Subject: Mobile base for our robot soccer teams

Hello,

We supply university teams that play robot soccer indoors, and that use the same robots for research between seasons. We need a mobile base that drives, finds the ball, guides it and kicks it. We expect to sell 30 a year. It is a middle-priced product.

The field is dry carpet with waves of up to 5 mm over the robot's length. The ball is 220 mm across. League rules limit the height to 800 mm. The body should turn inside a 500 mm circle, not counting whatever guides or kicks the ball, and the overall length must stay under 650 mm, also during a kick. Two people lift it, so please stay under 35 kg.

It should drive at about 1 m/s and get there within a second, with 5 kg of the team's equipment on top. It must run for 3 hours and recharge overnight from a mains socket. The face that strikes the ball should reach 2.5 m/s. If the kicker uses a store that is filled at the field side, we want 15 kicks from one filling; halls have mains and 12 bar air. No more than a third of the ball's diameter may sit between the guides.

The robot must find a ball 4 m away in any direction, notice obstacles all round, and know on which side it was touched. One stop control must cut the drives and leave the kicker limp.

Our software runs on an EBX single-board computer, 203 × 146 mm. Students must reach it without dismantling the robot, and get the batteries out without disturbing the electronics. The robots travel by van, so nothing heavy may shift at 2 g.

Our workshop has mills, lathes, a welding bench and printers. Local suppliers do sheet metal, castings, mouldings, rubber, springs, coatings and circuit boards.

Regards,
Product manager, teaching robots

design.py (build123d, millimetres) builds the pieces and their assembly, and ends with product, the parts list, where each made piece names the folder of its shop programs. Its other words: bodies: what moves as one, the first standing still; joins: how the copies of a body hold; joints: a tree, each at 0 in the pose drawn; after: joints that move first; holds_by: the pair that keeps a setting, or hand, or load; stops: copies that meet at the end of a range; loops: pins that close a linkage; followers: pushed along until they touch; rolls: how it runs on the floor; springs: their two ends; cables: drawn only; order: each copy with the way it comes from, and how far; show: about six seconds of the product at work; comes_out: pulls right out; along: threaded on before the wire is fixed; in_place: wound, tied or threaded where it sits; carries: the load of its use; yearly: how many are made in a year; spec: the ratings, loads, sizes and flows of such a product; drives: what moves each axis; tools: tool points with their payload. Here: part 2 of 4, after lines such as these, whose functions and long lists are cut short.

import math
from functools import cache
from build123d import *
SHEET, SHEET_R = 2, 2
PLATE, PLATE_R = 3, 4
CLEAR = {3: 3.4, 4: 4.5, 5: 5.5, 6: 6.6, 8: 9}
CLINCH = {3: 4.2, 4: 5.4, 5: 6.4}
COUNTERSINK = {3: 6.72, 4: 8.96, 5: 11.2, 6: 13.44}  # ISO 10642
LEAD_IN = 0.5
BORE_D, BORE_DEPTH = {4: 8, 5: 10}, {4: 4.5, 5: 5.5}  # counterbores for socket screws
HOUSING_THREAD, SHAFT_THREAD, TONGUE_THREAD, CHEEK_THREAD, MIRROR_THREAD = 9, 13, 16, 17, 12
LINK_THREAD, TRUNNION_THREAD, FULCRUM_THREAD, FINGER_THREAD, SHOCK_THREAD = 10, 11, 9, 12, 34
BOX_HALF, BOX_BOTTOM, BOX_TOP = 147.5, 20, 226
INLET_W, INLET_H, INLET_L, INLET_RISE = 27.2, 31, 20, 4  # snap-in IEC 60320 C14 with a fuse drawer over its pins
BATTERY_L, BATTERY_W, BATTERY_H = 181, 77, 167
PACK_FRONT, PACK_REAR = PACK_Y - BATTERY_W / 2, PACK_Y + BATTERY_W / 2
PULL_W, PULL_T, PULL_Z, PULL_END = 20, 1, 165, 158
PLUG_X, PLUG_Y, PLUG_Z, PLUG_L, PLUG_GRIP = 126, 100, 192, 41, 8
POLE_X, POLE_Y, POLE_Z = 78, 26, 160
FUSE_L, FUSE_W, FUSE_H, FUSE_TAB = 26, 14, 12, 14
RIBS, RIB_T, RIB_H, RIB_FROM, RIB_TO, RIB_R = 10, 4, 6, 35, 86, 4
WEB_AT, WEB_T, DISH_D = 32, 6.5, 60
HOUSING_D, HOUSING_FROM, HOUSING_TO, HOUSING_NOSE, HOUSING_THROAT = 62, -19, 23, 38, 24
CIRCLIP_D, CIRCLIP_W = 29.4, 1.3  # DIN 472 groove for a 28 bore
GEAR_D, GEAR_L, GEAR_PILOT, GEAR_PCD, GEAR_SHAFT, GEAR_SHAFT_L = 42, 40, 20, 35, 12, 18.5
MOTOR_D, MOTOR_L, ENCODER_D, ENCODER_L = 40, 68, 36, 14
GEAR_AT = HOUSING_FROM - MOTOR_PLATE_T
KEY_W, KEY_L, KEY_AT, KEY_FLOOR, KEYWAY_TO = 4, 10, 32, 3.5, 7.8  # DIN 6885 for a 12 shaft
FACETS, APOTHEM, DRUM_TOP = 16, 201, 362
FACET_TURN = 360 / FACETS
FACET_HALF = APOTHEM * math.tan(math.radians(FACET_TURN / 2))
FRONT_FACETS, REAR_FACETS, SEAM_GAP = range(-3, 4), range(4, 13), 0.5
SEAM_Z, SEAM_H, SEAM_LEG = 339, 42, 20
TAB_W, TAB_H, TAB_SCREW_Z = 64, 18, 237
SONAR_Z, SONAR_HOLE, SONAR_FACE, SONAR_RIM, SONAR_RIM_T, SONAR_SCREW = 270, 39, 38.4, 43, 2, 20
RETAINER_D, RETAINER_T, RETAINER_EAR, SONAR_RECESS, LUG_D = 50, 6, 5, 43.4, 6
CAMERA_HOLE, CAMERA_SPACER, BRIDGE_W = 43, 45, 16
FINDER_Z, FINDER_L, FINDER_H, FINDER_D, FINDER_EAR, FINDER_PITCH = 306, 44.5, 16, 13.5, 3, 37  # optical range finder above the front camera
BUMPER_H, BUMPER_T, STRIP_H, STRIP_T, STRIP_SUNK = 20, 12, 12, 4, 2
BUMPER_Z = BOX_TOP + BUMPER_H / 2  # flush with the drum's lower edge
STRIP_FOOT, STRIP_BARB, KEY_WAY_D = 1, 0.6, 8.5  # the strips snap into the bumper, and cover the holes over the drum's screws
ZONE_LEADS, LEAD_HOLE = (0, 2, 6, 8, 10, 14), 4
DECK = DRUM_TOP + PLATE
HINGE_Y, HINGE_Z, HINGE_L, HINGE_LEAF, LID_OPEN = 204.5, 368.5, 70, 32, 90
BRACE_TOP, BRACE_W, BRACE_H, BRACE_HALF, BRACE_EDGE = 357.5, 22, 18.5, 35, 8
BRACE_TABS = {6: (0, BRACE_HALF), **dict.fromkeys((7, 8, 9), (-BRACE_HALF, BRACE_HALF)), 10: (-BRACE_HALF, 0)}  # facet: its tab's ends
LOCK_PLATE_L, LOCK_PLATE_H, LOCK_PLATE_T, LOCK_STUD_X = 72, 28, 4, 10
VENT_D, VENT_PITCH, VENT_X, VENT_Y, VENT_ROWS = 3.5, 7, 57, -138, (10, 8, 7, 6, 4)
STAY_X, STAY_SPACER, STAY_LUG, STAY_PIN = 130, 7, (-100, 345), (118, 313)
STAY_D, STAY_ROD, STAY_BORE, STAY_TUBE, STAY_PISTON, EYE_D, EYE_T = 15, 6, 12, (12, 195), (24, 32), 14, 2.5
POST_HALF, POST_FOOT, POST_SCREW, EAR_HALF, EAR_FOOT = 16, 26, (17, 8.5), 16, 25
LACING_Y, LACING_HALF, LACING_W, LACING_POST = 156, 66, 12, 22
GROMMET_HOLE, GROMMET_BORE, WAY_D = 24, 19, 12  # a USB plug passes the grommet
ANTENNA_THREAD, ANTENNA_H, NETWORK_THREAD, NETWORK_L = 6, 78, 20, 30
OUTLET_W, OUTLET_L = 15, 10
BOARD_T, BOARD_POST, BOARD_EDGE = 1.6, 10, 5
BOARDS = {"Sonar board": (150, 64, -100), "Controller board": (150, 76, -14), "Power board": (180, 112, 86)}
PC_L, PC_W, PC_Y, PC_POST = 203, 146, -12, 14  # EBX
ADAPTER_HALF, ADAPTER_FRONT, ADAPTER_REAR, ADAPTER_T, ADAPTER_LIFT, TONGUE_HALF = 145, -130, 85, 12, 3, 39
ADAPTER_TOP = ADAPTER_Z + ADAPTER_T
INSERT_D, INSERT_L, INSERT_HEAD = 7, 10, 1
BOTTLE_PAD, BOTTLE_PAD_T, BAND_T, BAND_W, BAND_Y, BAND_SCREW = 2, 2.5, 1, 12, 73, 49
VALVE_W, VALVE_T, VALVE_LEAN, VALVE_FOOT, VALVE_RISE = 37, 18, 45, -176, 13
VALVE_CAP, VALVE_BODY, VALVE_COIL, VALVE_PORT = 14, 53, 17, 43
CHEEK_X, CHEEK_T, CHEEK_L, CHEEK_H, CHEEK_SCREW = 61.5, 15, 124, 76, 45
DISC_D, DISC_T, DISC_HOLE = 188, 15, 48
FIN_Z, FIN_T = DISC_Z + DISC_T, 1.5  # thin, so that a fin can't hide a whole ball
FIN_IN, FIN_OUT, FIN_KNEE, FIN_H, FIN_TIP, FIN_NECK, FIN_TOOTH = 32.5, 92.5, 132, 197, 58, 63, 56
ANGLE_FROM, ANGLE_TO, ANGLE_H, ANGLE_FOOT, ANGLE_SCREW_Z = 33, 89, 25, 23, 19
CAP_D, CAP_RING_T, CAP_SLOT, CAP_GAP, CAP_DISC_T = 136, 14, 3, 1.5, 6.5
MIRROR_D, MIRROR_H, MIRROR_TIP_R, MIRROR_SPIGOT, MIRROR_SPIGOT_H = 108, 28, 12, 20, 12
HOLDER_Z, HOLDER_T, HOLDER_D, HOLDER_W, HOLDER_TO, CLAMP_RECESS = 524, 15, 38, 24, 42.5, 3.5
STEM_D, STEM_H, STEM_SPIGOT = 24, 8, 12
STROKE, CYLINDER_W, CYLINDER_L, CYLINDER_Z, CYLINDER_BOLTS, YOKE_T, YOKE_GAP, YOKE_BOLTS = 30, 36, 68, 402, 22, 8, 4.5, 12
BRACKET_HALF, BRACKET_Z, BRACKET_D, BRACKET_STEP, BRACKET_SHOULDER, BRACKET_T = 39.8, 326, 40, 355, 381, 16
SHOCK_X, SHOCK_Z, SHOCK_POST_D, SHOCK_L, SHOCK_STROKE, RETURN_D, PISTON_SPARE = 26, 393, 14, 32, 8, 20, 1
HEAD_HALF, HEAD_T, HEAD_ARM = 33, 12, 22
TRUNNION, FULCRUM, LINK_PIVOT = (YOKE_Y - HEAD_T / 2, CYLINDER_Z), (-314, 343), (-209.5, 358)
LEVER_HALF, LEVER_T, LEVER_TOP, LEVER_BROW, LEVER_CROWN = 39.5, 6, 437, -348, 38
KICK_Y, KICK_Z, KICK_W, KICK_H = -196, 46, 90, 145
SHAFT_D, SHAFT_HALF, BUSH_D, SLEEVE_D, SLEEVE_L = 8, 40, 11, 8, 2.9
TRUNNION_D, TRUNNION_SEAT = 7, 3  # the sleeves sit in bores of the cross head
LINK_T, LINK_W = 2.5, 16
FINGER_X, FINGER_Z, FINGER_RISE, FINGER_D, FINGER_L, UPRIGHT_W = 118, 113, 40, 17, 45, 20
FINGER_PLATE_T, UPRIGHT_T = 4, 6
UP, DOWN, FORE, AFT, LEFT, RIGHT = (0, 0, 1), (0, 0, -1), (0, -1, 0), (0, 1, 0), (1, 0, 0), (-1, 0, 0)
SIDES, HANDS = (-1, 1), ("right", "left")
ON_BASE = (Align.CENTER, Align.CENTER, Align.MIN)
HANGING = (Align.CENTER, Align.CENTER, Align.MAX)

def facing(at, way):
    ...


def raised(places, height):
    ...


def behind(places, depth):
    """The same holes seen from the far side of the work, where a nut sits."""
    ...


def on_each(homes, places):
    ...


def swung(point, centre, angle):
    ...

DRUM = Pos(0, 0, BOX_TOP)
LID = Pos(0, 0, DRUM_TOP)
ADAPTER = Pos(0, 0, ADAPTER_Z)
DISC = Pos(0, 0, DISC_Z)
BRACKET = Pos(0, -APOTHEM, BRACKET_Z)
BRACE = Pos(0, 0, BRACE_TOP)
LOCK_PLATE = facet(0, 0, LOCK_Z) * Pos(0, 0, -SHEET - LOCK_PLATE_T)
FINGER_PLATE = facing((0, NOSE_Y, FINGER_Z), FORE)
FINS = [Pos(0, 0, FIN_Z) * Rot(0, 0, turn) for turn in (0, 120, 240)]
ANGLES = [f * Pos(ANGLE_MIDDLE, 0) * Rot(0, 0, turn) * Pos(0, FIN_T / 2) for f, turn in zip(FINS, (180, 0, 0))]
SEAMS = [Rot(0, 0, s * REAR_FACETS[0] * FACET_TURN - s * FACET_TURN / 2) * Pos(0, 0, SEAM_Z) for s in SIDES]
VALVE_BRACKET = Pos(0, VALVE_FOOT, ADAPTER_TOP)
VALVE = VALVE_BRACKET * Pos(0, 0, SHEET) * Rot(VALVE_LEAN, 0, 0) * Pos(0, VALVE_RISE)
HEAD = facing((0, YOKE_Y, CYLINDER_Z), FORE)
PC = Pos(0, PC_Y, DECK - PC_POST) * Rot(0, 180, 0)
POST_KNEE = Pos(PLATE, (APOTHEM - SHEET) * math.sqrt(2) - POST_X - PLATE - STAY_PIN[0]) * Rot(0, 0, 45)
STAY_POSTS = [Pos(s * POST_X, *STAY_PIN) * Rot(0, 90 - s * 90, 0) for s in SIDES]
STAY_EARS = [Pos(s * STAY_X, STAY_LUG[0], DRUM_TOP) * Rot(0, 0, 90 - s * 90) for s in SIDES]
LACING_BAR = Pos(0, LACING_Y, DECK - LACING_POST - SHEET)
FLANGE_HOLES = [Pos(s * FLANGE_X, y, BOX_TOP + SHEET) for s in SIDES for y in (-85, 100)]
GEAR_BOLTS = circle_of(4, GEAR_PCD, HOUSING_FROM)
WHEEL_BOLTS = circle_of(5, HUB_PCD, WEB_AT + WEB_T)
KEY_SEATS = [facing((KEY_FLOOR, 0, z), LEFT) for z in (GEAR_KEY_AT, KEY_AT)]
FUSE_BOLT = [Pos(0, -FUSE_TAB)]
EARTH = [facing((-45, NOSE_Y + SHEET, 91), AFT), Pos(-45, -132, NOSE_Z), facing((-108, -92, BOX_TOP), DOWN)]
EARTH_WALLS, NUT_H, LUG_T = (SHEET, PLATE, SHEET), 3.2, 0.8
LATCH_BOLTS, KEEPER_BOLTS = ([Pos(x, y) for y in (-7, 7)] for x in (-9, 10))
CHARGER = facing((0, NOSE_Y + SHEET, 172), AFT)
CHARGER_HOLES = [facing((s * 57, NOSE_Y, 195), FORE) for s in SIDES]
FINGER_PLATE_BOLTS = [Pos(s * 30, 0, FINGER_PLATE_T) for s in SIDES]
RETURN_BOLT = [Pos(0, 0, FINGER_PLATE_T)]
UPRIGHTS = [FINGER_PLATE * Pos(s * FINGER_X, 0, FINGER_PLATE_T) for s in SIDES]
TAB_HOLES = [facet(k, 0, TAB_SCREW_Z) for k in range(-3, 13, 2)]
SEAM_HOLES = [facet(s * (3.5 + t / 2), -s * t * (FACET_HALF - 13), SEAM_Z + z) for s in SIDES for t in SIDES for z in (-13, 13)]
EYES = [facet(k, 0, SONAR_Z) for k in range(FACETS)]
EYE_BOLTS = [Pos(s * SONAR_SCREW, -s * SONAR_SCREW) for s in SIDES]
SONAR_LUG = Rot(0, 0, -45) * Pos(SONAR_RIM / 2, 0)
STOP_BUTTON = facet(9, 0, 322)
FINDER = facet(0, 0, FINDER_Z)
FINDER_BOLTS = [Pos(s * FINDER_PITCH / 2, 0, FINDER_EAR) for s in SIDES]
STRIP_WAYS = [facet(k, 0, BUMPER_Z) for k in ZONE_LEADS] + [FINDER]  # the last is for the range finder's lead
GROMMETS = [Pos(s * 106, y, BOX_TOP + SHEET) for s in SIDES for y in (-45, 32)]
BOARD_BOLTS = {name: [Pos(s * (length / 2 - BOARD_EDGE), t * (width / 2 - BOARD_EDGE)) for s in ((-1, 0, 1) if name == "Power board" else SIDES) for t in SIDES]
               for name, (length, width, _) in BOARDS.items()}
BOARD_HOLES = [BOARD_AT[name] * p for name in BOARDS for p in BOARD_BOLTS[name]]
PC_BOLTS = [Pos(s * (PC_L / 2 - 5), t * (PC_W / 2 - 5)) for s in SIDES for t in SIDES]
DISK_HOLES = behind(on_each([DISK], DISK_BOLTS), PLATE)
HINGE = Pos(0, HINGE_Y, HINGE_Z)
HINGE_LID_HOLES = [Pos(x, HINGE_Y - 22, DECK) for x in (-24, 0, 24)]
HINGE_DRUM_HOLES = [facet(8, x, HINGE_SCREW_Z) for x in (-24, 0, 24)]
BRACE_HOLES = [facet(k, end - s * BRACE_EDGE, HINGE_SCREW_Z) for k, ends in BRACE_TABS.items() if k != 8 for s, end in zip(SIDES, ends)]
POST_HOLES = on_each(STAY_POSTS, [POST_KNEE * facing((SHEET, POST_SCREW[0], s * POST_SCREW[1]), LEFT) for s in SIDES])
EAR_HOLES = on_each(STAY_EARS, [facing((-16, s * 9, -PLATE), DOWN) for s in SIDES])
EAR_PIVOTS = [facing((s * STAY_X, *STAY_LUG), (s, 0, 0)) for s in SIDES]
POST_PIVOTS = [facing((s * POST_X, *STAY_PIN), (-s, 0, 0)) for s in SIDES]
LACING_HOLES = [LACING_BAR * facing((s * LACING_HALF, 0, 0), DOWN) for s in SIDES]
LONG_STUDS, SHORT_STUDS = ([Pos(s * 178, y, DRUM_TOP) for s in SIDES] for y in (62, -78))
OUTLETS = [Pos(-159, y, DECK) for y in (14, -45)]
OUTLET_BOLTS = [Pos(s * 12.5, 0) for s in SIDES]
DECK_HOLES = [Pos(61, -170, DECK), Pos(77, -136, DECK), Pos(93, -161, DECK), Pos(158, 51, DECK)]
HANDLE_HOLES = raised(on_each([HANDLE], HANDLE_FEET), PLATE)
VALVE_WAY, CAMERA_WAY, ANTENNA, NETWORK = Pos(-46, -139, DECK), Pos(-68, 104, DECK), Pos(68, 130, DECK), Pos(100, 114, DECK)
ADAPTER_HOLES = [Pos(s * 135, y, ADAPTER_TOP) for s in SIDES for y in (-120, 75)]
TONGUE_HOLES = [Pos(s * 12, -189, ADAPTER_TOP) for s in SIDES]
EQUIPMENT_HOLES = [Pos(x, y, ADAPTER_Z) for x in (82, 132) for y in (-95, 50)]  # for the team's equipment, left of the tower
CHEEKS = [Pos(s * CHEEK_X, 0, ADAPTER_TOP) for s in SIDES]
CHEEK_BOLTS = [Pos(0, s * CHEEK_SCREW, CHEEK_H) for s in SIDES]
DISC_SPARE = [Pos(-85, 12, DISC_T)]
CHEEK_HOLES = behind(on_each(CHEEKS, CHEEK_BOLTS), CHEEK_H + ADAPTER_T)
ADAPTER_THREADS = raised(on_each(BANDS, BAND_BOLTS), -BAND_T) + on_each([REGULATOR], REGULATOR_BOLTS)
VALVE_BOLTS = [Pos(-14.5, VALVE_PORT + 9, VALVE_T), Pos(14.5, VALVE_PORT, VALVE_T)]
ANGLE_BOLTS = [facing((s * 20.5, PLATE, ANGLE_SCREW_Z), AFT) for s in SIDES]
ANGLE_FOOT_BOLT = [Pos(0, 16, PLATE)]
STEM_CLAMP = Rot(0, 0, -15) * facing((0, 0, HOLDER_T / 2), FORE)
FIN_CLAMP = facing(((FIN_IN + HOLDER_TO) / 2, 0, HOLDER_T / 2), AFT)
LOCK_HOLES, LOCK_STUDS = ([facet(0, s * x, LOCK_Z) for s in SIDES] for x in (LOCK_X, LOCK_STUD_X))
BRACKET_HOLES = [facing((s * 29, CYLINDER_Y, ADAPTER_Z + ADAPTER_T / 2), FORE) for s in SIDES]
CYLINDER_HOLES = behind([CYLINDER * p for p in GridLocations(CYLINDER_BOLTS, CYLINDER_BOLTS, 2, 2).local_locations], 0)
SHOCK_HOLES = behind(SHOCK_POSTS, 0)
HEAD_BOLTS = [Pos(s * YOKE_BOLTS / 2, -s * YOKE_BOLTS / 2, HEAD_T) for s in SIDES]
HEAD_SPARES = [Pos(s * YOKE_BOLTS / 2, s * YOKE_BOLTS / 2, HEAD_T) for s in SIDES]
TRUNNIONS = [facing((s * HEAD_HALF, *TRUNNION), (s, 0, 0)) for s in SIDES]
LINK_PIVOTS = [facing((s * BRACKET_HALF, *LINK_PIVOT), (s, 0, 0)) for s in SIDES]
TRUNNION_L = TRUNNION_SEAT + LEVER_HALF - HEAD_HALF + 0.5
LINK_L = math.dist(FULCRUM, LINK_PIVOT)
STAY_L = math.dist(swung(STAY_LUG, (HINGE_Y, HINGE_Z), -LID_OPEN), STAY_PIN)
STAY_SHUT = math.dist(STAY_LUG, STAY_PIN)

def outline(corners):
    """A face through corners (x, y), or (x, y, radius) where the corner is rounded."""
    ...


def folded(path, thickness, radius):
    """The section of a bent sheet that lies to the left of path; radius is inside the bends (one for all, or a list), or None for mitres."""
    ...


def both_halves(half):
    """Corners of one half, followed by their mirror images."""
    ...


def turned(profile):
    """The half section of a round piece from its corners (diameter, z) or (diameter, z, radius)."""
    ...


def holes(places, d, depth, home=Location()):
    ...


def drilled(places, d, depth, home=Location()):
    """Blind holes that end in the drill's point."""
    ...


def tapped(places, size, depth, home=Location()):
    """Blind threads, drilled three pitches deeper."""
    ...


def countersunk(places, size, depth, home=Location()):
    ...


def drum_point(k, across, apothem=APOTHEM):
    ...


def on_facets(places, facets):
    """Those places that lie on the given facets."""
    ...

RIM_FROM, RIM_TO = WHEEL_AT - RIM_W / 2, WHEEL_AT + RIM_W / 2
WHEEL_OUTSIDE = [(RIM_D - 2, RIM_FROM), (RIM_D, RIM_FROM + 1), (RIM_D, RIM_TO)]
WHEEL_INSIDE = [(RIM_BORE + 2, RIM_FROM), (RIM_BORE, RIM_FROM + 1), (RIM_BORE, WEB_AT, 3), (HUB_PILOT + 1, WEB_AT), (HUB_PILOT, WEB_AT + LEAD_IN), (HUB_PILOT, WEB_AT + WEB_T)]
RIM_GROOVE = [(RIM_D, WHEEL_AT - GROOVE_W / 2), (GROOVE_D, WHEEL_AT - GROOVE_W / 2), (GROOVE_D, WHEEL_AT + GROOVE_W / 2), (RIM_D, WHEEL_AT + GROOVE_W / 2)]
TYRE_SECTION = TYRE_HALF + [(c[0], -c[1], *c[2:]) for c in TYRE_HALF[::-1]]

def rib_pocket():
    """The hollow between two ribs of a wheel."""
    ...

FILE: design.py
def make_wheel_disc():
    pocket = rib_pocket()
    with BuildPart() as wheel:
        revolve(turned(WHEEL_OUTSIDE[:2] + RIM_GROOVE + WHEEL_OUTSIDE[2:] + [(DISH_D, RIM_TO), (DISH_D, WEB_AT + WEB_T)] + WHEEL_INSIDE[::-1]), Axis.Z)
        with BuildSketch(Plane.XY.offset(RIM_TO)):
            with PolarLocations(0, RIBS):
                add(pocket)
        extrude(amount=-RIB_H, mode=Mode.SUBTRACT)
        holes(WHEEL_BOLTS, CLEAR[4], WEB_T)
    return wheel.part


def make_tyre():
    with BuildPart() as tyre:
        revolve(turned(TYRE_SECTION), Axis.Z)
    return tyre.part


# ---- Sensor drum
def make_drum_floor():
    wall = APOTHEM - SHEET
    root, edge, turn = wall - SHEET - SHEET_R - 2, wall - 0.3, math.radians(FACET_TURN)
    corner = (edge - root * math.cos(turn)) / math.sin(turn)
    with BuildPart() as floor:
        extrude(outline([drum_point(k, s * corner, root) for k in range(1, FACETS, 2) for s in SIDES]), SHEET)
        for k in range(1, FACETS, 2):
            tab = Plane.YZ * folded([(-wall, TAB_H), (-wall, 0), (-root + 5, 0)], SHEET, SHEET_R)
            extrude(Rot(0, 0, k * FACET_TURN) * tab, TAB_W / 2, both=True)
        holes(raised(TAB_HOLES, -SHEET), CLINCH[4], SHEET, DRUM)
        holes(FLANGE_HOLES, CLEAR[4], SHEET, DRUM)
        holes(EARTH[2:], 4, SHEET, DRUM)
        holes(raised(BOARD_HOLES, SHEET - BOARD_POST), CLINCH[3], SHEET, DRUM)
        holes(GROMMETS, GROMMET_HOLE, SHEET, DRUM)
    return floor.part


def drum_wall(facets):
    """The part of the drum that covers these facets, with the kinds of holes that both halves share."""
    path = [drum_point(facets[0], SEAM_GAP - FACET_HALF), *[drum_point(k, FACET_HALF) for k in facets[:-1]], drum_point(facets[-1], FACET_HALF - SEAM_GAP)]
    with BuildPart() as wall:
        extrude(folded(path, SHEET, SHEET_R), DRUM_TOP - BOX_TOP)
        holes(on_facets(EYES, facets), SONAR_HOLE, SHEET, DRUM)
        holes(on_facets(on_each(EYES, EYE_BOLTS) + SEAM_HOLES, facets), CLEAR[3], SHEET, DRUM)
        holes(on_facets(TAB_HOLES, facets), CLEAR[4], SHEET, DRUM)
        holes(on_facets(STRIP_WAYS, facets), LEAD_HOLE, SHEET, DRUM)
    return wall.part


def make_drum_front():
    wall = drum_wall(FRONT_FACETS)
    with BuildPart() as drum:
        add(wall)
        holes(EYES[:1], CAMERA_HOLE, SHEET, DRUM)
        holes(raised(on_each([FINDER], FINDER_BOLTS), -FINDER_EAR), CLEAR[3], SHEET, DRUM)
        holes(LOCK_HOLES, CLEAR[5], SHEET, DRUM)
        holes(LOCK_STUDS, 4, SHEET, DRUM)  # behind the kicker bracket
    return drum.part


def make_drum_rear():
    wall = drum_wall(REAR_FACETS)
    with BuildPart() as drum:
        add(wall)
        holes(HINGE_DRUM_HOLES + BRACE_HOLES + POST_HOLES, CLEAR[4], SHEET, DRUM)
        holes([STOP_BUTTON], 22.4, SHEET, DRUM)  # 22 mm control hole
    return drum.part


def make_hinge_brace():
    """A flange inside the drum's rim; it carries the gas springs' pull from the hinge round to their posts."""
    wall, (first, *between, last) = APOTHEM - SHEET, BRACE_TABS
    root, flare = wall - SHEET - SHEET_R - 2, math.tan(math.radians(FACET_TURN / 2))
    outer, inner = ([drum_point(first, 0, r), *[drum_point(k, r * flare, r) for k in (first, *between)], drum_point(last, 0, r)] for r in (root, wall - BRACE_W))
    with BuildPart() as brace:
        extrude(outline(outer + [(*corner, SHEET_R) for corner in inner[::-1]]), -SHEET)
        for k, (start, end) in BRACE_TABS.items():
            tab = Plane.YZ.offset(start) * folded([(-root, 0), (-wall, 0), (-wall, -BRACE_H)], SHEET, SHEET_R)
            extrude(Rot(0, 0, k * FACET_TURN) * tab, end - start)
        holes(raised(HINGE_DRUM_HOLES + BRACE_HOLES, -SHEET), CLINCH[4], SHEET, BRACE)
    return brace.part


def make_lock_plate():
    """The lid's two screws go into it, and it spreads the kicker's recoil over the front facet."""
    with BuildPart() as plate:
        with BuildSketch():
            RectangleRounded(LOCK_PLATE_L, LOCK_PLATE_H, 4)
        extrude(amount=LOCK_PLATE_T)
        holes(raised(LOCK_HOLES, -SHEET), 5, LOCK_PLATE_T, LOCK_PLATE)
        holes(raised(LOCK_STUDS, -SHEET), CLEAR[4], LOCK_PLATE_T, LOCK_PLATE)
    return plate.part


def make_seam_strip():
    inner = APOTHEM - SHEET
    knee = inner * math.tan(math.radians(FACET_TURN / 2))
    with BuildPart() as strip:
        path = [drum_point(-0.5, knee - SEAM_LEG, inner), drum_point(-0.5, knee, inner), drum_point(0.5, SEAM_LEG - knee, inner)]
        extrude(folded(path, SHEET, SHEET_R), SEAM_H / 2, both=True)
        holes(raised(SEAM_HOLES[:4], -SHEET), CLINCH[3], SHEET, SEAMS[0])
    return strip.part


def make_sonar_retainer():
    reach, radius = SONAR_SCREW * math.sqrt(2), RETAINER_D / 2
    lean = math.acos((radius - RETAINER_EAR) / reach)
    ear, crown = radius / math.cos(lean), radius / math.sin(lean)
    with BuildPart() as retainer:
        extrude(Rot(0, 0, -45) * outline([(ear, 0, RETAINER_EAR), (0, crown, radius), (-ear, 0, RETAINER_EAR), (0, -crown, radius)]), -RETAINER_T)
        holes([Location()], SONAR_HOLE, RETAINER_T)
        holes([Location()], SONAR_RECESS, SONAR_RIM_T)
        holes([SONAR_LUG], LUG_D, SONAR_RIM_T)
        holes(EYE_BOLTS, 3, RETAINER_T)
    return retainer.part


def make_camera_bridge():
    with BuildPart() as bridge:
        with BuildSketch():
            SlotCenterToCenter(2 * SONAR_SCREW * math.sqrt(2), BRIDGE_W, rotation=-45)
        extrude(amount=-SHEET)
        holes(EYE_BOLTS + [Location()], CLEAR[3], SHEET)
    return bridge.part


# Across the bumper as (height, depth): a groove behind for screw heads and grommets, an undercut channel in front for the switch strip
BUMPER_SECTION = [(-BUMPER_H / 2, 0), (-4, 0), (-4, 2.5), (6.5, 2.5), (6.5, 0), (BUMPER_H / 2, 0),
                  *both_halves([(BUMPER_H / 2, BUMPER_T - 2), (BUMPER_H / 2 - 0.6, BUMPER_T - 0.6), (BUMPER_H / 2 - 2, BUMPER_T),
                                (STRIP_H / 2, BUMPER_T), (STRIP_H / 2, BUMPER_T - STRIP_SUNK + STRIP_FOOT),
                                (STRIP_H / 2 + STRIP_BARB, BUMPER_T - STRIP_SUNK + STRIP_FOOT), (STRIP_H / 2 + STRIP_BARB, BUMPER_T - STRIP_SUNK)])]
KEY_WAY = Pos(0, TAB_SCREW_Z - BUMPER_Z, BUMPER_T - STRIP_SUNK)


def make_bumper_segment():
    flare = BUMPER_T * math.tan(math.radians(FACET_TURN / 2))
    with BuildPart() as segment:
        extrude(Plane.YZ * outline(BUMPER_SECTION), FACET_HALF + flare, both=True)
        mitres = outline(both_halves([(FACET_HALF, 0), (FACET_HALF + flare, BUMPER_T)]))
        extrude(Plane.XZ * mitres, BUMPER_H, both=True, mode=Mode.INTERSECT)
        holes([KEY_WAY], KEY_WAY_D, BUMPER_T)
    return segment.part


# ---- Lid and stays
def make_lid():
    vents = [(s * (VENT_X + VENT_PITCH * (k + row % 2 / 2)), VENT_Y - 6 * row) for s in SIDES for row, count in enumerate(VENT_ROWS) for k in range(count)]
    with BuildPart() as lid:
        with BuildSketch():
            add(outline([(*drum_point(k, FACET_HALF), SHEET + SHEET_R) for k in range(FACETS)]))
            with Locations(*[v for v in vents if all(math.dist(v, tuple(p.position)[:2]) > 8 for p in DECK_HOLES + HANDLE_HOLES)]):
                Circle(VENT_D / 2, mode=Mode.SUBTRACT)
            with Locations(*[tuple(p.position)[:2] for p in OUTLETS]):
                Rectangle(OUTLET_W + 0.2, OUTLET_L + 0.2, mode=Mode.SUBTRACT)
        extrude(amount=PLATE)
        holes([Pos(171, -2, DECK)], WAY_D, PLATE, LID)
        for place, d in ((CAMERA_WAY, GROMMET_HOLE), (ANTENNA, ANTENNA_THREAD + 0.4), (NETWORK, NETWORK_THREAD + 0.4)):
            holes([place], d, PLATE, LID)
        holes([VALVE_WAY], 9, PLATE, LID)
        holes(HANDLE_HOLES, CLEAR[4], PLATE, LID)
        holes(raised(LONG_STUDS + SHORT_STUDS, PLATE), 4, PLATE, LID)
        holes(raised(ADAPTER_HOLES + TONGUE_HOLES, DECK - ADAPTER_TOP), CLINCH[5], PLATE, LID)
        holes(HINGE_LID_HOLES, CLINCH[4], PLATE, LID)
        holes(behind(on_each([PC], PC_BOLTS), PC_POST) + behind(LACING_HOLES, SHEET + LACING_POST), CLINCH[3], PLATE, LID)
        holes(DISK_HOLES + DECK_HOLES + on_each(OUTLETS, OUTLET_BOLTS), CLEAR[3], PLATE, LID)
        holes(raised(EAR_HOLES, -PLATE), CLINCH[4], PLATE, LID)
    return lid.part


def make_stay_post():
    """A bracket on the drum's wall; turned over, it serves the other side."""
    knee, toe = (tuple((POST_KNEE * Pos(0, along)).position)[:2] for along in (0, POST_FOOT))
    with BuildPart() as post:
        extrude(folded([(PLATE, -10), knee, toe], PLATE, PLATE_R), POST_HALF, both=True)
        holes(raised(POST_HOLES[:2], -SHEET) + POST_PIVOTS[:1], CLINCH[4], PLATE, STAY_POSTS[0])
    return post.part


def make_stay_ear():
    with BuildPart() as ear:
        extrude(Plane.XZ * folded([(0, STAY_LUG[1] - DRUM_TOP - 9), (0, 0), (-EAR_FOOT, 0)], PLATE, PLATE_R), EAR_HALF, both=True)
        holes(EAR_HOLES[:2], CLEAR[4], PLATE, STAY_EARS[0])
        holes(EAR_PIVOTS[:1], CLINCH[4], PLATE, STAY_EARS[0])
    return ear.part


def make_lacing_bar():
    """The leads that cross the hinge are tied to it, so that they pull on no plug."""
    with BuildPart() as bar:
        with BuildSketch():
            SlotCenterToCenter(2 * LACING_HALF, LACING_W)
        extrude(amount=SHEET)
        holes(LACING_HOLES, CLEAR[3], SHEET, LACING_BAR)
    return bar.part


def make_board(name):
    length, width, _ = BOARDS[name]
    with BuildPart() as board:
        Box(length, width, BOARD_T, align=ON_BASE)
        holes(raised(BOARD_BOLTS[name], BOARD_T), 3.2, BOARD_T)
    return board.part


def make_sonar_board():
    return make_board("Sonar board")


def make_controller_board():
    return make_board("Controller board")


def make_power_board():
    return make_board("Power board")


# ---- Adapter plate and air system
def make_adapter_plate():
    with BuildPart() as plate:
        corners = [(TONGUE_HALF, -APOTHEM, 1), (TONGUE_HALF, ADAPTER_FRONT, 7), (ADAPTER_HALF, ADAPTER_FRONT, 2), (ADAPTER_HALF, ADAPTER_REAR, 2)]
        extrude(outline(both_halves(corners)), ADAPTER_T)  # the tongue that carries the kicker
        countersunk(ADAPTER_HOLES, 5, ADAPTER_T, ADAPTER)
        countersunk(CHEEK_HOLES, 6, ADAPTER_T, ADAPTER)
        holes(TONGUE_HOLES, CLEAR[5], ADAPTER_T, ADAPTER)
        holes(ADAPTER_THREADS, 4, ADAPTER_T, ADAPTER)
        holes(raised(EQUIPMENT_HOLES, ADAPTER_T), INSERT_D, ADAPTER_T, ADAPTER)
        tapped(raised(BRACKET_HOLES, -BRACKET_T), 5, TONGUE_THREAD, ADAPTER)
    return plate.part


def make_bottle_pad():
    with BuildPart() as pad:
        with BuildSketch():
            RectangleRounded(24, 2 * BAND_Y + BAND_W, 3)
        extrude(amount=BOTTLE_PAD_T)
    return pad.part


def make_valve_bracket():
    tip = swung((VALVE_RISE + VALVE_CAP + VALVE_BODY - 6, SHEET), (0, SHEET), VALVE_LEAN)
    with BuildPart() as bracket:
        extrude(Plane.YZ * folded([tip, (0, SHEET), (-22, SHEET)], SHEET, SHEET_R), 22, both=True)
        holes(raised(TONGUE_HOLES, SHEET), CLEAR[5], SHEET, VALVE_BRACKET)
        holes(raised(on_each([VALVE], VALVE_BOLTS), -VALVE_T), CLINCH[3], SHEET, VALVE_BRACKET)
    return bracket.part


# ---- Tower
def make_tower_cheek():
    with BuildPart() as cheek:
        Box(CHEEK_T, CHEEK_L, CHEEK_H, align=ON_BASE)
        tapped(CHEEK_BOLTS + behind(CHEEK_BOLTS, CHEEK_H), 6, CHEEK_THREAD)
    return cheek.part


def make_tower_disc():
    with BuildPart() as disc:
        Cylinder(DISC_D / 2, DISC_T, align=ON_BASE)
        holes([Pos(0, 0, DISC_T)], DISC_HOLE, DISC_T)
        holes(DISC_SPARE, CLEAR[5], DISC_T)
        holes(raised(on_each(CHEEKS, CHEEK_BOLTS), DISC_T), CLEAR[6], DISC_T, DISC)
        holes(raised(on_each(ANGLES, ANGLE_FOOT_BOLT), -PLATE), 5, DISC_T, DISC)
    return disc.part


def make_fin():
    """Its tip hooks over the cap ring, and the cap disc presses on the hook."""
    hook, top = FIN_H + CAP_RING_T - CAP_SLOT, FIN_H + CAP_RING_T + CAP_GAP
    corners = [(FIN_IN, 0), (FIN_OUT, 0), (CAP_D / 2, FIN_H), (CAP_D / 2, top), (FIN_TOOTH, top), (FIN_TOOTH, hook), (FIN_NECK, hook),
               (FIN_NECK, FIN_H - 0.5), (FIN_TIP, FIN_H - 0.5), (FIN_IN, FIN_KNEE, 20)]
    with BuildPart() as fin:
        extrude(Plane.XZ * outline(corners), FIN_T / 2, both=True)
        holes(raised(on_each(ANGLES[:1], ANGLE_BOLTS), -PLATE), CLEAR[4], FIN_T, FINS[0])
    return fin.part


def make_fin_angle():
    with BuildPart() as angle:
        extrude(Plane.YZ * folded([(0, ANGLE_H), (0, 0), (ANGLE_FOOT, 0)], PLATE, PLATE_R), (ANGLE_TO - ANGLE_FROM) / 2, both=True)
        holes(ANGLE_BOLTS, CLEAR[4], PLATE)
        holes(ANGLE_FOOT_BOLT, CLEAR[5], PLATE)
    return angle.part


FIN_SLOT = FIN_T + 0.3


def make_cap_ring():
    with BuildPart() as ring:
        Cylinder(CAP_D / 2, CAP_RING_T, align=ON_BASE)
        holes([Pos(0, 0, CAP_RING_T)], MIRROR_SPIGOT, CAP_RING_T)
        for reach, depth in ((FIN_NECK, CAP_RING_T), (FIN_TOOTH, CAP_SLOT)):
            with BuildSketch(Plane.XY.offset(CAP_RING_T)):
                with PolarLocations(CAP_D / 2, len(FINS)):
                    SlotCenterToCenter(CAP_D - 2 * reach, FIN_SLOT)
            extrude(amount=-depth, mode=Mode.SUBTRACT)
    return ring.part


def make_cap_disc():
    with BuildPart() as disc:
        Cylinder(CAP_D / 2, CAP_DISC_T, align=HANGING)
        holes([Location()], CLEAR[4], CAP_DISC_T)
    return disc.part


# The mirror is a cone whose tip is rounded off; its back is at z = 0
MIRROR_SLOPE = math.radians(28)
MIRROR_FLANK = (2 * MIRROR_TIP_R * math.sin(MIRROR_SLOPE), MIRROR_TIP_R * (1 - math.cos(MIRROR_SLOPE)) - MIRROR_H)
MIRROR_FACE = [(0, -MIRROR_H), (2 * MIRROR_TIP_R * math.tan(MIRROR_SLOPE / 2), -MIRROR_H, MIRROR_TIP_R),
               (MIRROR_D, MIRROR_FLANK[1] + (MIRROR_D - MIRROR_FLANK[0]) / 2 * math.tan(MIRROR_SLOPE))]
MIRROR_BACK = [(MIRROR_SPIGOT - 1.05, MIRROR_SPIGOT_H), (MIRROR_SPIGOT - 0.05, MIRROR_SPIGOT_H - LEAD_IN), (MIRROR_SPIGOT - 0.05, 0), (MIRROR_D, 0)]


def make_mirror():
    with BuildPart() as mirror_:
        revolve(turned(MIRROR_FACE + MIRROR_BACK[::-1] + [(0, MIRROR_SPIGOT_H)]), Axis.Z)
        tapped([Pos(0, 0, MIRROR_SPIGOT_H)], 4, MIRROR_THREAD)
    return mirror_.part


def holder_plan():
    with BuildSketch() as plan:
        Circle(HOLDER_D / 2)
        Rectangle(HOLDER_TO, HOLDER_W, align=(Align.MIN, Align.CENTER))
        fillet(plan.vertices().filter_by_position(Axis.X, 5, HOLDER_D / 2), 12)
    return plan.sketch


def holder_slot():
    """The fin bears on its front wall."""
    with BuildSketch() as slot:
        with Locations((HOLDER_TO, (FIN_SLOT - FIN_T) / 2)):
            SlotCenterToCenter(2 * (HOLDER_TO - FIN_IN), FIN_SLOT)
    return slot.sketch


def make_camera_holder():
    plan, slot = holder_plan(), holder_slot()
    with BuildPart() as holder:
        extrude(plan, HOLDER_T)
        extrude(slot, HOLDER_T, mode=Mode.SUBTRACT)
        holes([Pos(0, 0, HOLDER_T)], STEM_SPIGOT, HOLDER_T)
        holes(raised([STEM_CLAMP], HOLDER_D / 2), 4, HOLDER_D / 2)
        drilled(raised([STEM_CLAMP], HOLDER_D / 2), BORE_D[4], CLAMP_RECESS)
        holes(raised([FIN_CLAMP], HOLDER_W / 2), 4, HOLDER_W / 2)
    return holder.part


STEM_OUTSIDE = [(STEM_SPIGOT - 1.1, 0), (STEM_SPIGOT - 0.1, LEAD_IN), (STEM_SPIGOT - 0.1, HOLDER_T), (STEM_D, HOLDER_T), (STEM_D, HOLDER_T + STEM_H)]


def make_camera_stem():
    with BuildPart() as stem:
        revolve(turned([(CLEAR[3], 0)] + STEM_OUTSIDE + [(CLEAR[3], HOLDER_T + STEM_H)]), Axis.Z)
    return stem.part


# ---- Kicker
def make_kicker_bracket():
    shoulder, top = BRACKET_SHOULDER - BRACKET_Z, CYLINDER_Z + CYLINDER_W / 2 - BRACKET_Z
    with BuildPart() as bracket:
        lug = (SHOCK_X + SHOCK_POST_D / 2, SHOCK_Z + SHOCK_POST_D / 2 + 1 - BRACKET_Z, 5)  # behind the shock absorbers' posts
        corners = [(BRACKET_HALF, 0, 1), (BRACKET_HALF, shoulder, 5), lug, (CYLINDER_W / 2, lug[1], 7), (CYLINDER_W / 2, top, 3)]
        extrude(Plane.XZ * outline(both_halves(corners)), BRACKET_D)
        with Locations((0, -BRACKET_T, BRACKET_STEP - BRACKET_Z)):
            Box(2 * BRACKET_HALF, BRACKET_D, top, align=(Align.CENTER, Align.MAX, Align.MIN), mode=Mode.SUBTRACT)
        for places, depth in ((raised(LOCK_HOLES, BRACKET_D), BRACKET_D), (raised(CYLINDER_HOLES + SHOCK_HOLES, BRACKET_T), BRACKET_T)):
            holes(places, CLEAR[5], depth, BRACKET)
            holes(places, BORE_D[5], BORE_DEPTH[5], BRACKET)
        holes(BRACKET_HOLES, CLEAR[5], BRACKET_T, BRACKET)
        tapped(LINK_PIVOTS, 4, LINK_THREAD, BRACKET)
    return bracket.part

def make_cross_head():
    # Inside corners R3 for the cutter
    half, arm = CYLINDER_W / 2, HEAD_ARM / 2
    with BuildPart() as head:
        extrude(outline(both_halves([(half - 1.5, -half, 3), (half, -arm, 3), (HEAD_HALF, -arm), (HEAD_HALF, arm), (half, arm, 3), (half - 1.5, half, 4)])), HEAD_T)
        holes(HEAD_BOLTS + HEAD_SPARES, CLEAR[4], HEAD_T)
        holes(HEAD_BOLTS, BORE_D[4], BORE_DEPTH[4])
        holes(TRUNNIONS, TRUNNION_D, TRUNNION_SEAT, HEAD)
        tapped(TRUNNIONS, 4, TRUNNION_SEAT + TRUNNION_THREAD, HEAD)
    return head.part


SHOCK_POST_END = [(SHOCK_POST_D - 1, CYLINDER_L), (SHOCK_POST_D, CYLINDER_L - LEAD_IN)]


def make_shock_post():
    with BuildPart() as post:
        revolve(turned([(0, CYLINDER_L)] + SHOCK_POST_END + [(SHOCK_POST_D, 0), (0, 0)]), Axis.Z)
        tapped([Pos(0, 0, CYLINDER_L)], 10, SHOCK_THREAD)
        tapped([facing((0, 0, 0), DOWN)], 5, SHAFT_THREAD)
    return post.part


def make_lever_side():
    """Drawn about the fulcrum. It steps back under the cylinder and bows round the bumper."""
    corners = [(LEVER_BROW, LEVER_TOP, 1), (-346, 398, 40), (-324, 328, 14), (-300, 329, 30), (-272, 322, 6), (-268, 238, 6), (KICK_Y, 156), (KICK_Y, 187),
               (-248, 246, 12), (-252, 335, 16), (-306, 362, 20), (-323, 405, 20), (LEVER_BROW + LEVER_CROWN, LEVER_TOP - LEVER_T), (LEVER_BROW + LEVER_CROWN, LEVER_TOP)]
    with BuildPart() as side:
        with BuildSketch():
            with Locations((-FULCRUM[0], -FULCRUM[1])):
                add(outline(corners))
            Circle(BUSH_D / 2, mode=Mode.SUBTRACT)
            with Locations(Vector(TRUNNION) - Vector(FULCRUM)):
                Circle(TRUNNION_D / 2, mode=Mode.SUBTRACT)
        extrude(amount=LEVER_T)
    return side.part


def make_lever_crown():
    """The notch passes over the cylinder at the end of the kick."""
    half, notch = LEVER_HALF - LEVER_T, CYLINDER_W / 2 + 1
    with BuildPart() as crown:
        extrude(outline(both_halves([(half, 0), (half, LEVER_CROWN), (notch, LEVER_CROWN), (notch, LEVER_CROWN - 11, 1)])), -LEVER_T)
    return crown.part


def make_lever_rung():
    with BuildPart() as rung:
        Box(2 * (LEVER_HALF - LEVER_T), LEVER_T, LEVER_T)
    return rung.part


def make_kick_plate():
    with BuildPart() as plate:
        with BuildSketch():
            RectangleRounded(KICK_W, KICK_H, 1.5)
        extrude(amount=-PLATE)
    return plate.part


def make_link():
    with BuildPart() as link:
        with BuildSketch():
            with Locations((LINK_L / 2, 0)):
                SlotCenterToCenter(LINK_L, LINK_W)
        extrude(amount=LINK_T)
        holes([Pos(0, 0, LINK_T)], CLEAR[4], LINK_T)
        holes([Pos(LINK_L, 0, LINK_T)], SLEEVE_D, LINK_T)
    return link.part


def pin_profile(d, length):
    return [(d - 0.6, length), (d, length - 0.3), (d, 0)]


FULCRUM_OUTSIDE = pin_profile(SHAFT_D - 0.05, 2 * SHAFT_HALF)
TRUNNION_OUTSIDE = pin_profile(TRUNNION_D - 0.05, TRUNNION_L)
SLEEVE_OUTSIDE = [(SLEEVE_D - 0.65, 0), (SLEEVE_D - 0.05, 0.3), (SLEEVE_D - 0.05, SLEEVE_L), (12, SLEEVE_L), (12, SLEEVE_L + 1.2)]
SLEEVE_BORE = 4.2
SLEEVE_H = SLEEVE_OUTSIDE[-1][1]


def make_fulcrum_shaft():
    with BuildPart() as shaft:
        revolve(turned([(0, 2 * SHAFT_HALF)] + FULCRUM_OUTSIDE + [(0, 0)]), Axis.Z)
        tapped([Pos(0, 0, 2 * SHAFT_HALF), facing((0, 0, 0), DOWN)], 4, FULCRUM_THREAD)
    return shaft.part


def make_trunnion_sleeve():
    with BuildPart() as sleeve:
        revolve(turned([(SLEEVE_BORE, TRUNNION_L)] + TRUNNION_OUTSIDE + [(SLEEVE_BORE, 0)]), Axis.Z)
    return sleeve.part


def make_pivot_sleeve():
    with BuildPart() as sleeve:
        revolve(turned([(SLEEVE_BORE, 0)] + SLEEVE_OUTSIDE + [(SLEEVE_BORE, SLEEVE_H)]), Axis.Z)
    return sleeve.part


def make_finger_plate():
    with BuildPart() as plate:
        extrude(outline(both_halves([(40, -42, 5), (FINGER_X + 9, -7, 7), (FINGER_X + 9, 7, 7), (40, 42, 5)])), FINGER_PLATE_T)
        holes(FINGER_PLATE_BOLTS + RETURN_BOLT, CLEAR[5], FINGER_PLATE_T)
        holes(UPRIGHTS, CLEAR[6], FINGER_PLATE_T, FINGER_PLATE)
        holes([Pos(s * (FINGER_X - 20), 0, FINGER_PLATE_T) for s in SIDES], 4, FINGER_PLATE_T)
    return plate.part


def make_finger_upright():
    with BuildPart() as upright:
        with BuildSketch():
            SlotCenterToCenter(2 * FINGER_RISE, UPRIGHT_W, rotation=90)
            with Locations(*[(0, s * (FINGER_RISE - 11)) for s in SIDES]):
                SlotCenterToCenter(22, CLEAR[6], rotation=90, mode=Mode.SUBTRACT)
            Circle(CLEAR[6] / 2, mode=Mode.SUBTRACT)
        extrude(amount=UPRIGHT_T)
    return upright.part


FINGER_OUTSIDE = [(FINGER_D - 2, FINGER_L), (FINGER_D, FINGER_L - 1), (FINGER_D, 5), (FINGER_D + 2, 4), (FINGER_D + 2, 0)]


def make_finger():
    with BuildPart() as finger:
        revolve(turned([(0, FINGER_L)] + FINGER_OUTSIDE + [(0, 0)]), Axis.Z)
        tapped([Pos(0, 0, FINGER_L), facing((0, 0, 0), DOWN)], 6, FINGER_THREAD)
    return finger.part


# ---- Bought parts, modelled simply
def round_part(profile):
    with BuildPart() as part:
        revolve(turned(profile), Axis.Z)
    return part.part


def ring(bore, d, height, z=0):
    return round_part([(bore, z), (d, z), (d, z + height), (bore, z + height)])


def hexagon(bore, flats, height):
    with BuildPart() as nut:
        with BuildSketch():
            RegularPolygon(flats / 2, 6, major_radius=False)
            Circle(bore / 2, mode=Mode.SUBTRACT)
        extrude(amount=height)
    return nut.part


@cache
def make_standard(name):
    """Screws, nuts and clinch parts, by the name of their standard."""
    kind, size = name.split()
    d, length = [*map(int, size[1:].split("x")), 0][:2]
    if kind == "CLINCH":
        body, height = {3: (6.3, 1.5), 4: (7.9, 2), 5: (8.7, 2)}[d]
        return round_part([(d, -0.9), (CLINCH[d], -0.9), (CLINCH[d], 0), (body, 0), (body, height), (d, height)])
    if kind == "STANDOFF":
        return ring(d, CLINCH[d], length)
    if kind == "STUD":
        return round_part([(0, 0), (d, 0), (d, length - 0.5), (d - 1, length), (0, length)])
    if kind == "ISO4032":
        return hexagon(d, 7, NUT_H)
    if kind == "ISO10511":
        flats, height, crown = {3: (5.5, 2.4, 4), 4: (7, 3.2, 5), 6: (10, 5.2, 7)}[d]
        return hexagon(d, flats, height) + round_part([(d, height), (0.94 * flats, height), (0.8 * flats, crown), (d, crown)])
    if kind == "ISO4762":
        across, height, key = {3: 5.5, 4: 7, 5: 8.5, 6: 10, 8: 13}[d], d, {3: 2.5, 4: 3, 5: 4, 6: 5, 8: 6}[d]
        head = [(d, 0), (across, 0), (across, height, d / 10)]
    elif kind == "ISO7380":
        across, height, key = {3: 5.7, 4: 7.6, 5: 9.5}[d], 0.55 * d, {3: 2, 4: 2.5, 5: 3}[d]
        head = [(d, 0), (across, 0), (across, 0.15 * height), (0.78 * across, 0.6 * height), (0.45 * across, height)]
    elif kind == "ISO10642":
        height, key = 0, {3: 2, 4: 2.5, 5: 3, 6: 4}[d]
        head = [(d, (d - COUNTERSINK[d]) / 2), (COUNTERSINK[d], 0)]
    else:
        height, key, head = 0, d / 2, [(d, 0)]
    with BuildPart() as screw:
        revolve(turned([(0, -length), (0.78 * d, -length), (d, 0.12 * d - length), *head, (0, height)]), Axis.Z)
        with BuildSketch(Plane.XY.offset(height)):
            RegularPolygon(key / 2, 6, major_radius=False)
        extrude(amount=-0.45 * d, mode=Mode.SUBTRACT)
    return screw.part


def make_gearhead():
    with BuildPart() as case:
        revolve(turned([(GEAR_SHAFT + 0.1, 2), (GEAR_PILOT - 0.04, 2), (GEAR_PILOT - 0.04, 0), (GEAR_D, 0), (GEAR_D, -GEAR_L), (0, -GEAR_L),
                        (0, -14.1), (16.2, -14.1), (16.2, -9.9), (GEAR_SHAFT + 0.1, -9.9)]), Axis.Z)
        holes(raised(GEAR_BOLTS, -HOUSING_FROM), 4, 8)
    return case.part


def make_gearhead_shaft():
    with BuildPart() as shaft:
        revolve(turned([(0, -14), (16, -14), (16, -10), (GEAR_SHAFT - 0.02, -10), (GEAR_SHAFT - 0.02, GEAR_SHAFT_L - 0.3), (GEAR_SHAFT - 0.6, GEAR_SHAFT_L), (0, GEAR_SHAFT_L)]), Axis.Z)
        with BuildSketch(Pos(0, 0, -GEAR_AT) * KEY_SEATS[0]):
            SlotOverall(KEY_L, KEY_W, rotation=90)
        extrude(amount=KEY_W, mode=Mode.SUBTRACT)
    return shaft.part


def make_motor():
    with BuildPart() as motor:
        revolve(turned([(0, 0), (MOTOR_D, 0), (MOTOR_D, -MOTOR_L, 2), (0, -MOTOR_L)]), Axis.Z)
        with Locations((MOTOR_D / 2, 0, 9 - MOTOR_L)):  # brush terminals
            Box(8, 14, 8)
    return motor.part


def make_encoder():
    with BuildPart() as encoder:
        revolve(turned([(0, 0), (ENCODER_D, 0), (ENCODER_D, -ENCODER_L, 2), (0, -ENCODER_L)]), Axis.Z)
        with Locations((ENCODER_D / 2, 0, -ENCODER_L / 2)):  # keyed five-way socket
            Box(12, 16, 7)
    return encoder.part


def make_circlip():
    with BuildPart() as clip:
        with BuildSketch():
            Circle(CIRCLIP_D / 2)
            Circle(12, mode=Mode.SUBTRACT)
            with Locations((13, 0)):
                Rectangle(8, 6, mode=Mode.SUBTRACT)
        extrude(amount=1.2)
    return clip.part


def make_key():
    with BuildPart() as key:
        with BuildSketch():
            SlotOverall(KEY_L, KEY_W, rotation=90)
        extrude(amount=KEY_W)
    return key.part


def make_caster_cup(ball, body, flange, seat, height):
    top, cap = height - seat, ball / 4 - seat
    with BuildPart() as cup:
        revolve(turned([(0, top), (body - 1, top), (body - 0.05, top - LEAD_IN), (body - 0.05, 0), (flange, 0), (flange, -3, 1), (body, -3), (ball + 2, cap), (0, cap)]), Axis.Z)
        with Locations((0, 0, ball / 2 - seat)):
            Sphere(ball / 2 + 0.05, mode=Mode.SUBTRACT)
    return cup.part


def make_fuse_holder():
    with BuildPart() as holder:
        Box(FUSE_L, FUSE_W, FUSE_H, align=ON_BASE)
        with BuildSketch():
            with Locations((0, -FUSE_TAB / 2)):
                SlotCenterToCenter(FUSE_TAB, 10, rotation=90)
        extrude(amount=1.5)
        holes(raised(FUSE_BOLT, 1.5), CLEAR[3], 1.5)
    return holder.part


def make_battery():
    with BuildPart() as battery:
        Box(BATTERY_L, BATTERY_W, BATTERY_H, align=ON_BASE)
        fillet(battery.edges(), 3)
        with Locations(*[(s * (POLE_X + 2), -POLE_Y - 2, POLE_Z - 5) for s in SIDES]):
            Box(26, 26, 14, align=ON_BASE, mode=Mode.SUBTRACT)
        with Locations(*[(s * POLE_X, -POLE_Y, POLE_Z - 5) for s in SIDES]):
            Cylinder(6, 5, align=ON_BASE)
    return battery.part


def make_pull_strap():
    """Webbing round the front of the upper battery; its ends lie at the door."""
    with BuildPart() as strap:
        extrude(folded(both_halves([(BATTERY_L / 2, PULL_END), (BATTERY_L / 2, PACK_FRONT - BATTERY_H)]), PULL_T, 3), PULL_W)
    return strap.part


def make_battery_plug():
    with BuildPart() as plug_:
        Box(8, PLUG_L, 8)
        holes([facing((0, s * PLUG_L / 2, 0), (0, s, 0)) for s in SIDES], 3.5, PLUG_GRIP)
    return plug_.part


def make_charger():
    with BuildPart() as charger:
        Box(128, 88, 44, align=ON_BASE)
        fillet(charger.edges().filter_by(Axis.Z), 2)
        with Locations((0, 0, 44)):
            with GridLocations(9, 0, 11, 1):
                Box(4, 64, 4, mode=Mode.SUBTRACT)
        holes(raised(CHARGER_HOLES, -SHEET), 4, 8, CHARGER)
    return charger.part


def make_inlet():
    with BuildPart() as inlet:
        for rim, depth in ((5, 3), (0, -INLET_L)):
            with BuildSketch(Pos(0, INLET_RISE)):
                RectangleRounded(INLET_W + rim, INLET_H + rim, 2)
            extrude(amount=depth)
        extrude(Plane.XY.offset(3) * outline(both_halves([(7, -8), (12, -3), (12, 8, 1)])), -16, mode=Mode.SUBTRACT)
        with Locations((-7, 2, -13), (7, 2, -13), (0, -2, -13)):
            Box(2, 4, 13, align=ON_BASE)
        with BuildSketch(Pos(0, 14.5, 3)):  # seam of the fuse drawer
            Rectangle(24, 9)
            Rectangle(23, 8, mode=Mode.SUBTRACT)
        extrude(amount=-1, mode=Mode.SUBTRACT)
        for s in SIDES:  # sprung ears
            extrude(Plane.XZ.offset(-INLET_RISE) * outline([(s * INLET_W / 2, -SHEET), (s * (INLET_W / 2 + 0.7), -SHEET), (s * INLET_W / 2, -BOOT_FROM)]), 4, both=True)
    return inlet.part


BOOT_FROM, BOOT_DEPTH, BOOT_WALL, BOOT_STRETCH, MAINS_DEPTH, EARTH_X = 8, 30, 1.5, 0.1, 24, 3.5


def make_inlet_boot():
    """It shuts in the inlet's terminals; the charger's sheathed lead leaves at the side, the earth wire below."""
    with BuildPart() as boot:
        with BuildSketch(Pos(0, INLET_RISE, -BOOT_FROM)):
            RectangleRounded(INLET_W + 2 * BOOT_WALL, INLET_H + 2 * BOOT_WALL, 2 + BOOT_WALL)
        extrude(amount=BOOT_FROM - BOOT_DEPTH)
        with BuildSketch(Pos(0, INLET_RISE)):
            RectangleRounded(INLET_W - 2 * BOOT_STRETCH, INLET_H - 2 * BOOT_STRETCH, 2 - BOOT_STRETCH)
        extrude(amount=BOOT_WALL - BOOT_DEPTH, mode=Mode.SUBTRACT)
        holes([facing((16, 0, -MAINS_DEPTH), LEFT)], 6, 4)
        holes([facing((EARTH_X, -14, -MAINS_DEPTH), FORE)], 2.4, 4)
    return boot.part


def make_boot_tie():
    with BuildPart() as tie:
        with BuildSketch(Pos(0, INLET_RISE, -BOOT_FROM - 3)):
            for grow, mode in ((BOOT_WALL + 0.9, Mode.ADD), (BOOT_WALL - 0.1, Mode.SUBTRACT)):
                RectangleRounded(INLET_W + 2 * grow, INLET_H + 2 * grow, 2 + grow, mode=mode)
        extrude(amount=-3.6)
    return tie.part


def make_button(thread, cap, height):
    return round_part([(0, height), (cap, height, 3), (cap, height - 5), (thread, height - 5), (thread, 2), (thread + 4, 2), (thread + 4, 0),
                       (thread, 0), (thread, -12), (thread - 2, -12), (thread - 2, -26), (0, -26)])


def make_lamp():
    return round_part([(0, 4), (6.5, 4, 2.5), (6.5, 0), (5, 0), (5, -12), (0, -12)])


def make_latch():
    with BuildPart() as latch:
        with Locations((-8, 0, 0)):
            Box(14, 22, 1, align=ON_BASE)
        extrude(Plane.XZ * outline([(-15, 1), (-3, 1), (-3, 4.2), (9.1, 4.2), (9.1, 1.2), (12, 1.2), (12, 6.5, 2), (-15, 6.5, 2)]), 3.5, both=True)
        holes(raised(LATCH_BOLTS, 1), CLEAR[3], 1)
    return latch.part


def make_keeper():
    with BuildPart() as keeper:
        with Locations((10, 0, 0)):
            Box(10, 22, 1, align=ON_BASE)
        with Locations((7.55, 0, 1)):
            Box(3.1, 7, 3, align=ON_BASE)
        holes(raised(KEEPER_BOLTS, 1), CLEAR[3], 1)
    return keeper.part


def make_sonar():
    """z = 0 is the front of its rim; the ranging module sits on its back."""
    with BuildPart() as sonar:
        revolve(turned([(0, 2.6), (SONAR_FACE, 2.6, 0.8), (SONAR_FACE, 0), (SONAR_RIM, 0), (SONAR_RIM, -SONAR_RIM_T), (38, -SONAR_RIM_T), (38, -11), (0, -11)]), Axis.Z)
        with BuildSketch(Plane.XY.offset(2.6)):  # grille
            with Locations(*[p for p in HexLocations(1.7, 13, 13).local_locations if p.position.length < 16.5]):
                RegularPolygon(1.1, 6)
        extrude(amount=-0.08, mode=Mode.SUBTRACT)
        with Locations(SONAR_LUG):
            Cylinder(LUG_D / 2 - 0.2, SONAR_RIM_T, align=HANGING)
        with Locations((0, 0, -11)):
            Box(12, 6, 6, align=HANGING)
    return sonar.part


def make_bumper_strip(facets):
    seat = APOTHEM + BUMPER_T - STRIP_SUNK
    half, first = seat * math.tan(math.radians(FACET_TURN / 2)), (facets - 1) / 2
    path = [drum_point(first, half - 3, seat), *[drum_point(first - k, -half, seat) for k in range(facets - 1)], drum_point(-first, 3 - half, seat)]
    with BuildPart() as strip:
        extrude(folded(path, STRIP_T, None), STRIP_H / 2 - 0.1, both=True)
        extrude(folded(path, STRIP_FOOT, None), STRIP_H / 2 + STRIP_BARB - 0.1, both=True)
    return strip.part


def make_grommet(hole, bore, wall):
    return round_part([(bore, 1.5), (hole + 3, 1.5), (hole + 3, 0), (hole, 0), (hole, -wall), (hole + 1.2, -wall), (hole - 0.6, -wall - 2), (bore, -wall - 2)])


def make_hinge_leaf(on_lid):
    knuckle, middle = HINGE_Z - DECK, HINGE_L / 4
    with BuildPart() as leaf:
        if on_lid:
            Cylinder(knuckle, 2 * middle - 0.2, rotation=(0, 90, 0))
            with Locations((0, 0, -knuckle)):
                Box(2 * middle - 0.2, 8, SHEET, align=(Align.CENTER, Align.MAX, Align.MIN))
            with Locations((0, -knuckle - 1, -knuckle)):
                Box(HINGE_L, HINGE_LEAF - knuckle - 1, SHEET, align=(Align.CENTER, Align.MAX, Align.MIN))
            Cylinder(1.8, HINGE_L, rotation=(0, 90, 0), mode=Mode.SUBTRACT)
            holes(raised(HINGE_LID_HOLES, SHEET), CLEAR[4], SHEET, HINGE)
        else:
            Cylinder(knuckle, HINGE_L, rotation=(0, 90, 0))
            with Locations((0, -knuckle, 0)):
                Box(HINGE_L, SHEET, HINGE_LEAF, align=(Align.CENTER, Align.MIN, Align.MAX))
            Cylinder(knuckle + 2.5, 2 * middle, rotation=(0, 90, 0), mode=Mode.SUBTRACT)
            Cylinder(1.75, HINGE_L, rotation=(0, 90, 0))
            holes(raised(HINGE_DRUM_HOLES, SHEET), CLEAR[4], SHEET, HINGE)
    return leaf.part


def stay_eye(x, toward):
    """A welded eye, with its tongue toward the gas spring."""
    with Locations((x, 0, 0)):
        Cylinder(EYE_D / 2, EYE_T)
        with Locations((toward * STAY_TUBE[0] / 2, 0, 0)):
            Box(STAY_TUBE[0] + 1, STAY_ROD + 2, EYE_T)
        Cylinder(SLEEVE_D / 2 + 0.05, EYE_T, mode=Mode.SUBTRACT)


def along_stay(d, start, end, mode=Mode.ADD):
    with Locations(facing((start, 0, 0), LEFT)):
        Cylinder(d / 2, end - start, align=ON_BASE, mode=mode)


def make_stay():
    """The gas spring's tube; its piston reaches the end of the bore as the lid stands open."""
    with BuildPart() as tube_:
        along_stay(STAY_D, *STAY_TUBE)
        stay_eye(0, 1)
        along_stay(STAY_BORE, STAY_PISTON[0] - 5, STAY_PISTON[1] + STAY_L - STAY_SHUT, Mode.SUBTRACT)
        along_stay(STAY_ROD + 0.1, STAY_PISTON[1], STAY_TUBE[1], Mode.SUBTRACT)
    return tube_.part


def make_stay_rod():
    with BuildPart() as rod:
        along_stay(STAY_BORE - 0.1, *STAY_PISTON)
        along_stay(STAY_ROD, STAY_PISTON[1], STAY_SHUT - STAY_TUBE[0])
        stay_eye(STAY_SHUT, -1)
    return rod.part


def make_antenna():
    return round_part([(0, ANTENNA_H), (7, ANTENNA_H, 3), (9, 14), (9, 0), (ANTENNA_THREAD, 0), (ANTENNA_THREAD, -9), (0, -9)])


def make_network_socket():
    with BuildPart() as socket:
        revolve(turned([(0, 3), (25, 3, 1), (25, 0), (NETWORK_THREAD, 0), (NETWORK_THREAD, -NETWORK_L), (0, -NETWORK_L)]), Axis.Z)
        with Locations((0, 0, 3)):
            Box(11.8, 8.2, 14, align=HANGING, mode=Mode.SUBTRACT)
    return socket.part


def make_outlet():
    with BuildPart() as outlet:
        Box(OUTLET_W, OUTLET_L, 7, align=ON_BASE)
        Box(OUTLET_W, OUTLET_L, 13, align=HANGING)
        with BuildSketch(Plane.XY.offset(-PLATE)):
            SlotOverall(33, 8)
        extrude(amount=-4)
        holes(raised(OUTLET_BOLTS, -PLATE), 3, 4)
        holes([Pos(x, 0, 7) for x in (-4.5, 0, 4.5)], 3, 6)
    return outlet.part


MEMORY_AT, CARD_AT, SLOT_H = Pos(84, -5, BOARD_T), Pos(-86, 0, BOARD_T), 12


def make_pc_board():
    with BuildPart() as pc:
        Box(PC_L, PC_W, BOARD_T, align=ON_BASE)
        for x, y, length, width, height in ((-20, 62, 56, 9, 9), (45, 62, 24, 9, 9), (75, 62, 20, 9, 11), (45, -64, 15, 14, 14), (-50, -25, 24, 24, 3), (0, -40, 30, 18, 3),
                                             (-80, 62, 16, 14, 13), (-60, 62, 6, 6, 6)):
            with Locations((x, y, BOARD_T)):
                Box(length, width, height, align=ON_BASE)
        for place, length, height in ((MEMORY_AT, 108, 6), (CARD_AT, 80, SLOT_H)):  # memory socket and expansion bus
            with Locations(place):
                Box(7, length + 6, height, align=ON_BASE)
            with Locations(place * Pos(0, 0, 1)):
                Box(BOARD_T - 0.04, length + 0.2, height, align=ON_BASE, mode=Mode.SUBTRACT)
        holes(raised(PC_BOLTS, BOARD_T), 3.2, BOARD_T)
    return pc.part


def make_cooler():
    with BuildPart() as cooler:
        Box(52, 52, 22, align=ON_BASE)
        with Locations((0, 0, 22)):
            with GridLocations(6, 0, 8, 1):
                Box(3.5, 52, 16, align=HANGING, mode=Mode.SUBTRACT)
    return cooler.part


def make_memory():
    with BuildPart() as module:
        Box(BOARD_T, 108, 25, align=ON_BASE)
        with Locations((0, 0, 15)):
            with GridLocations(0, 13, 1, 8):
                Box(BOARD_T + 2.4, 9, 14)
    return module.part
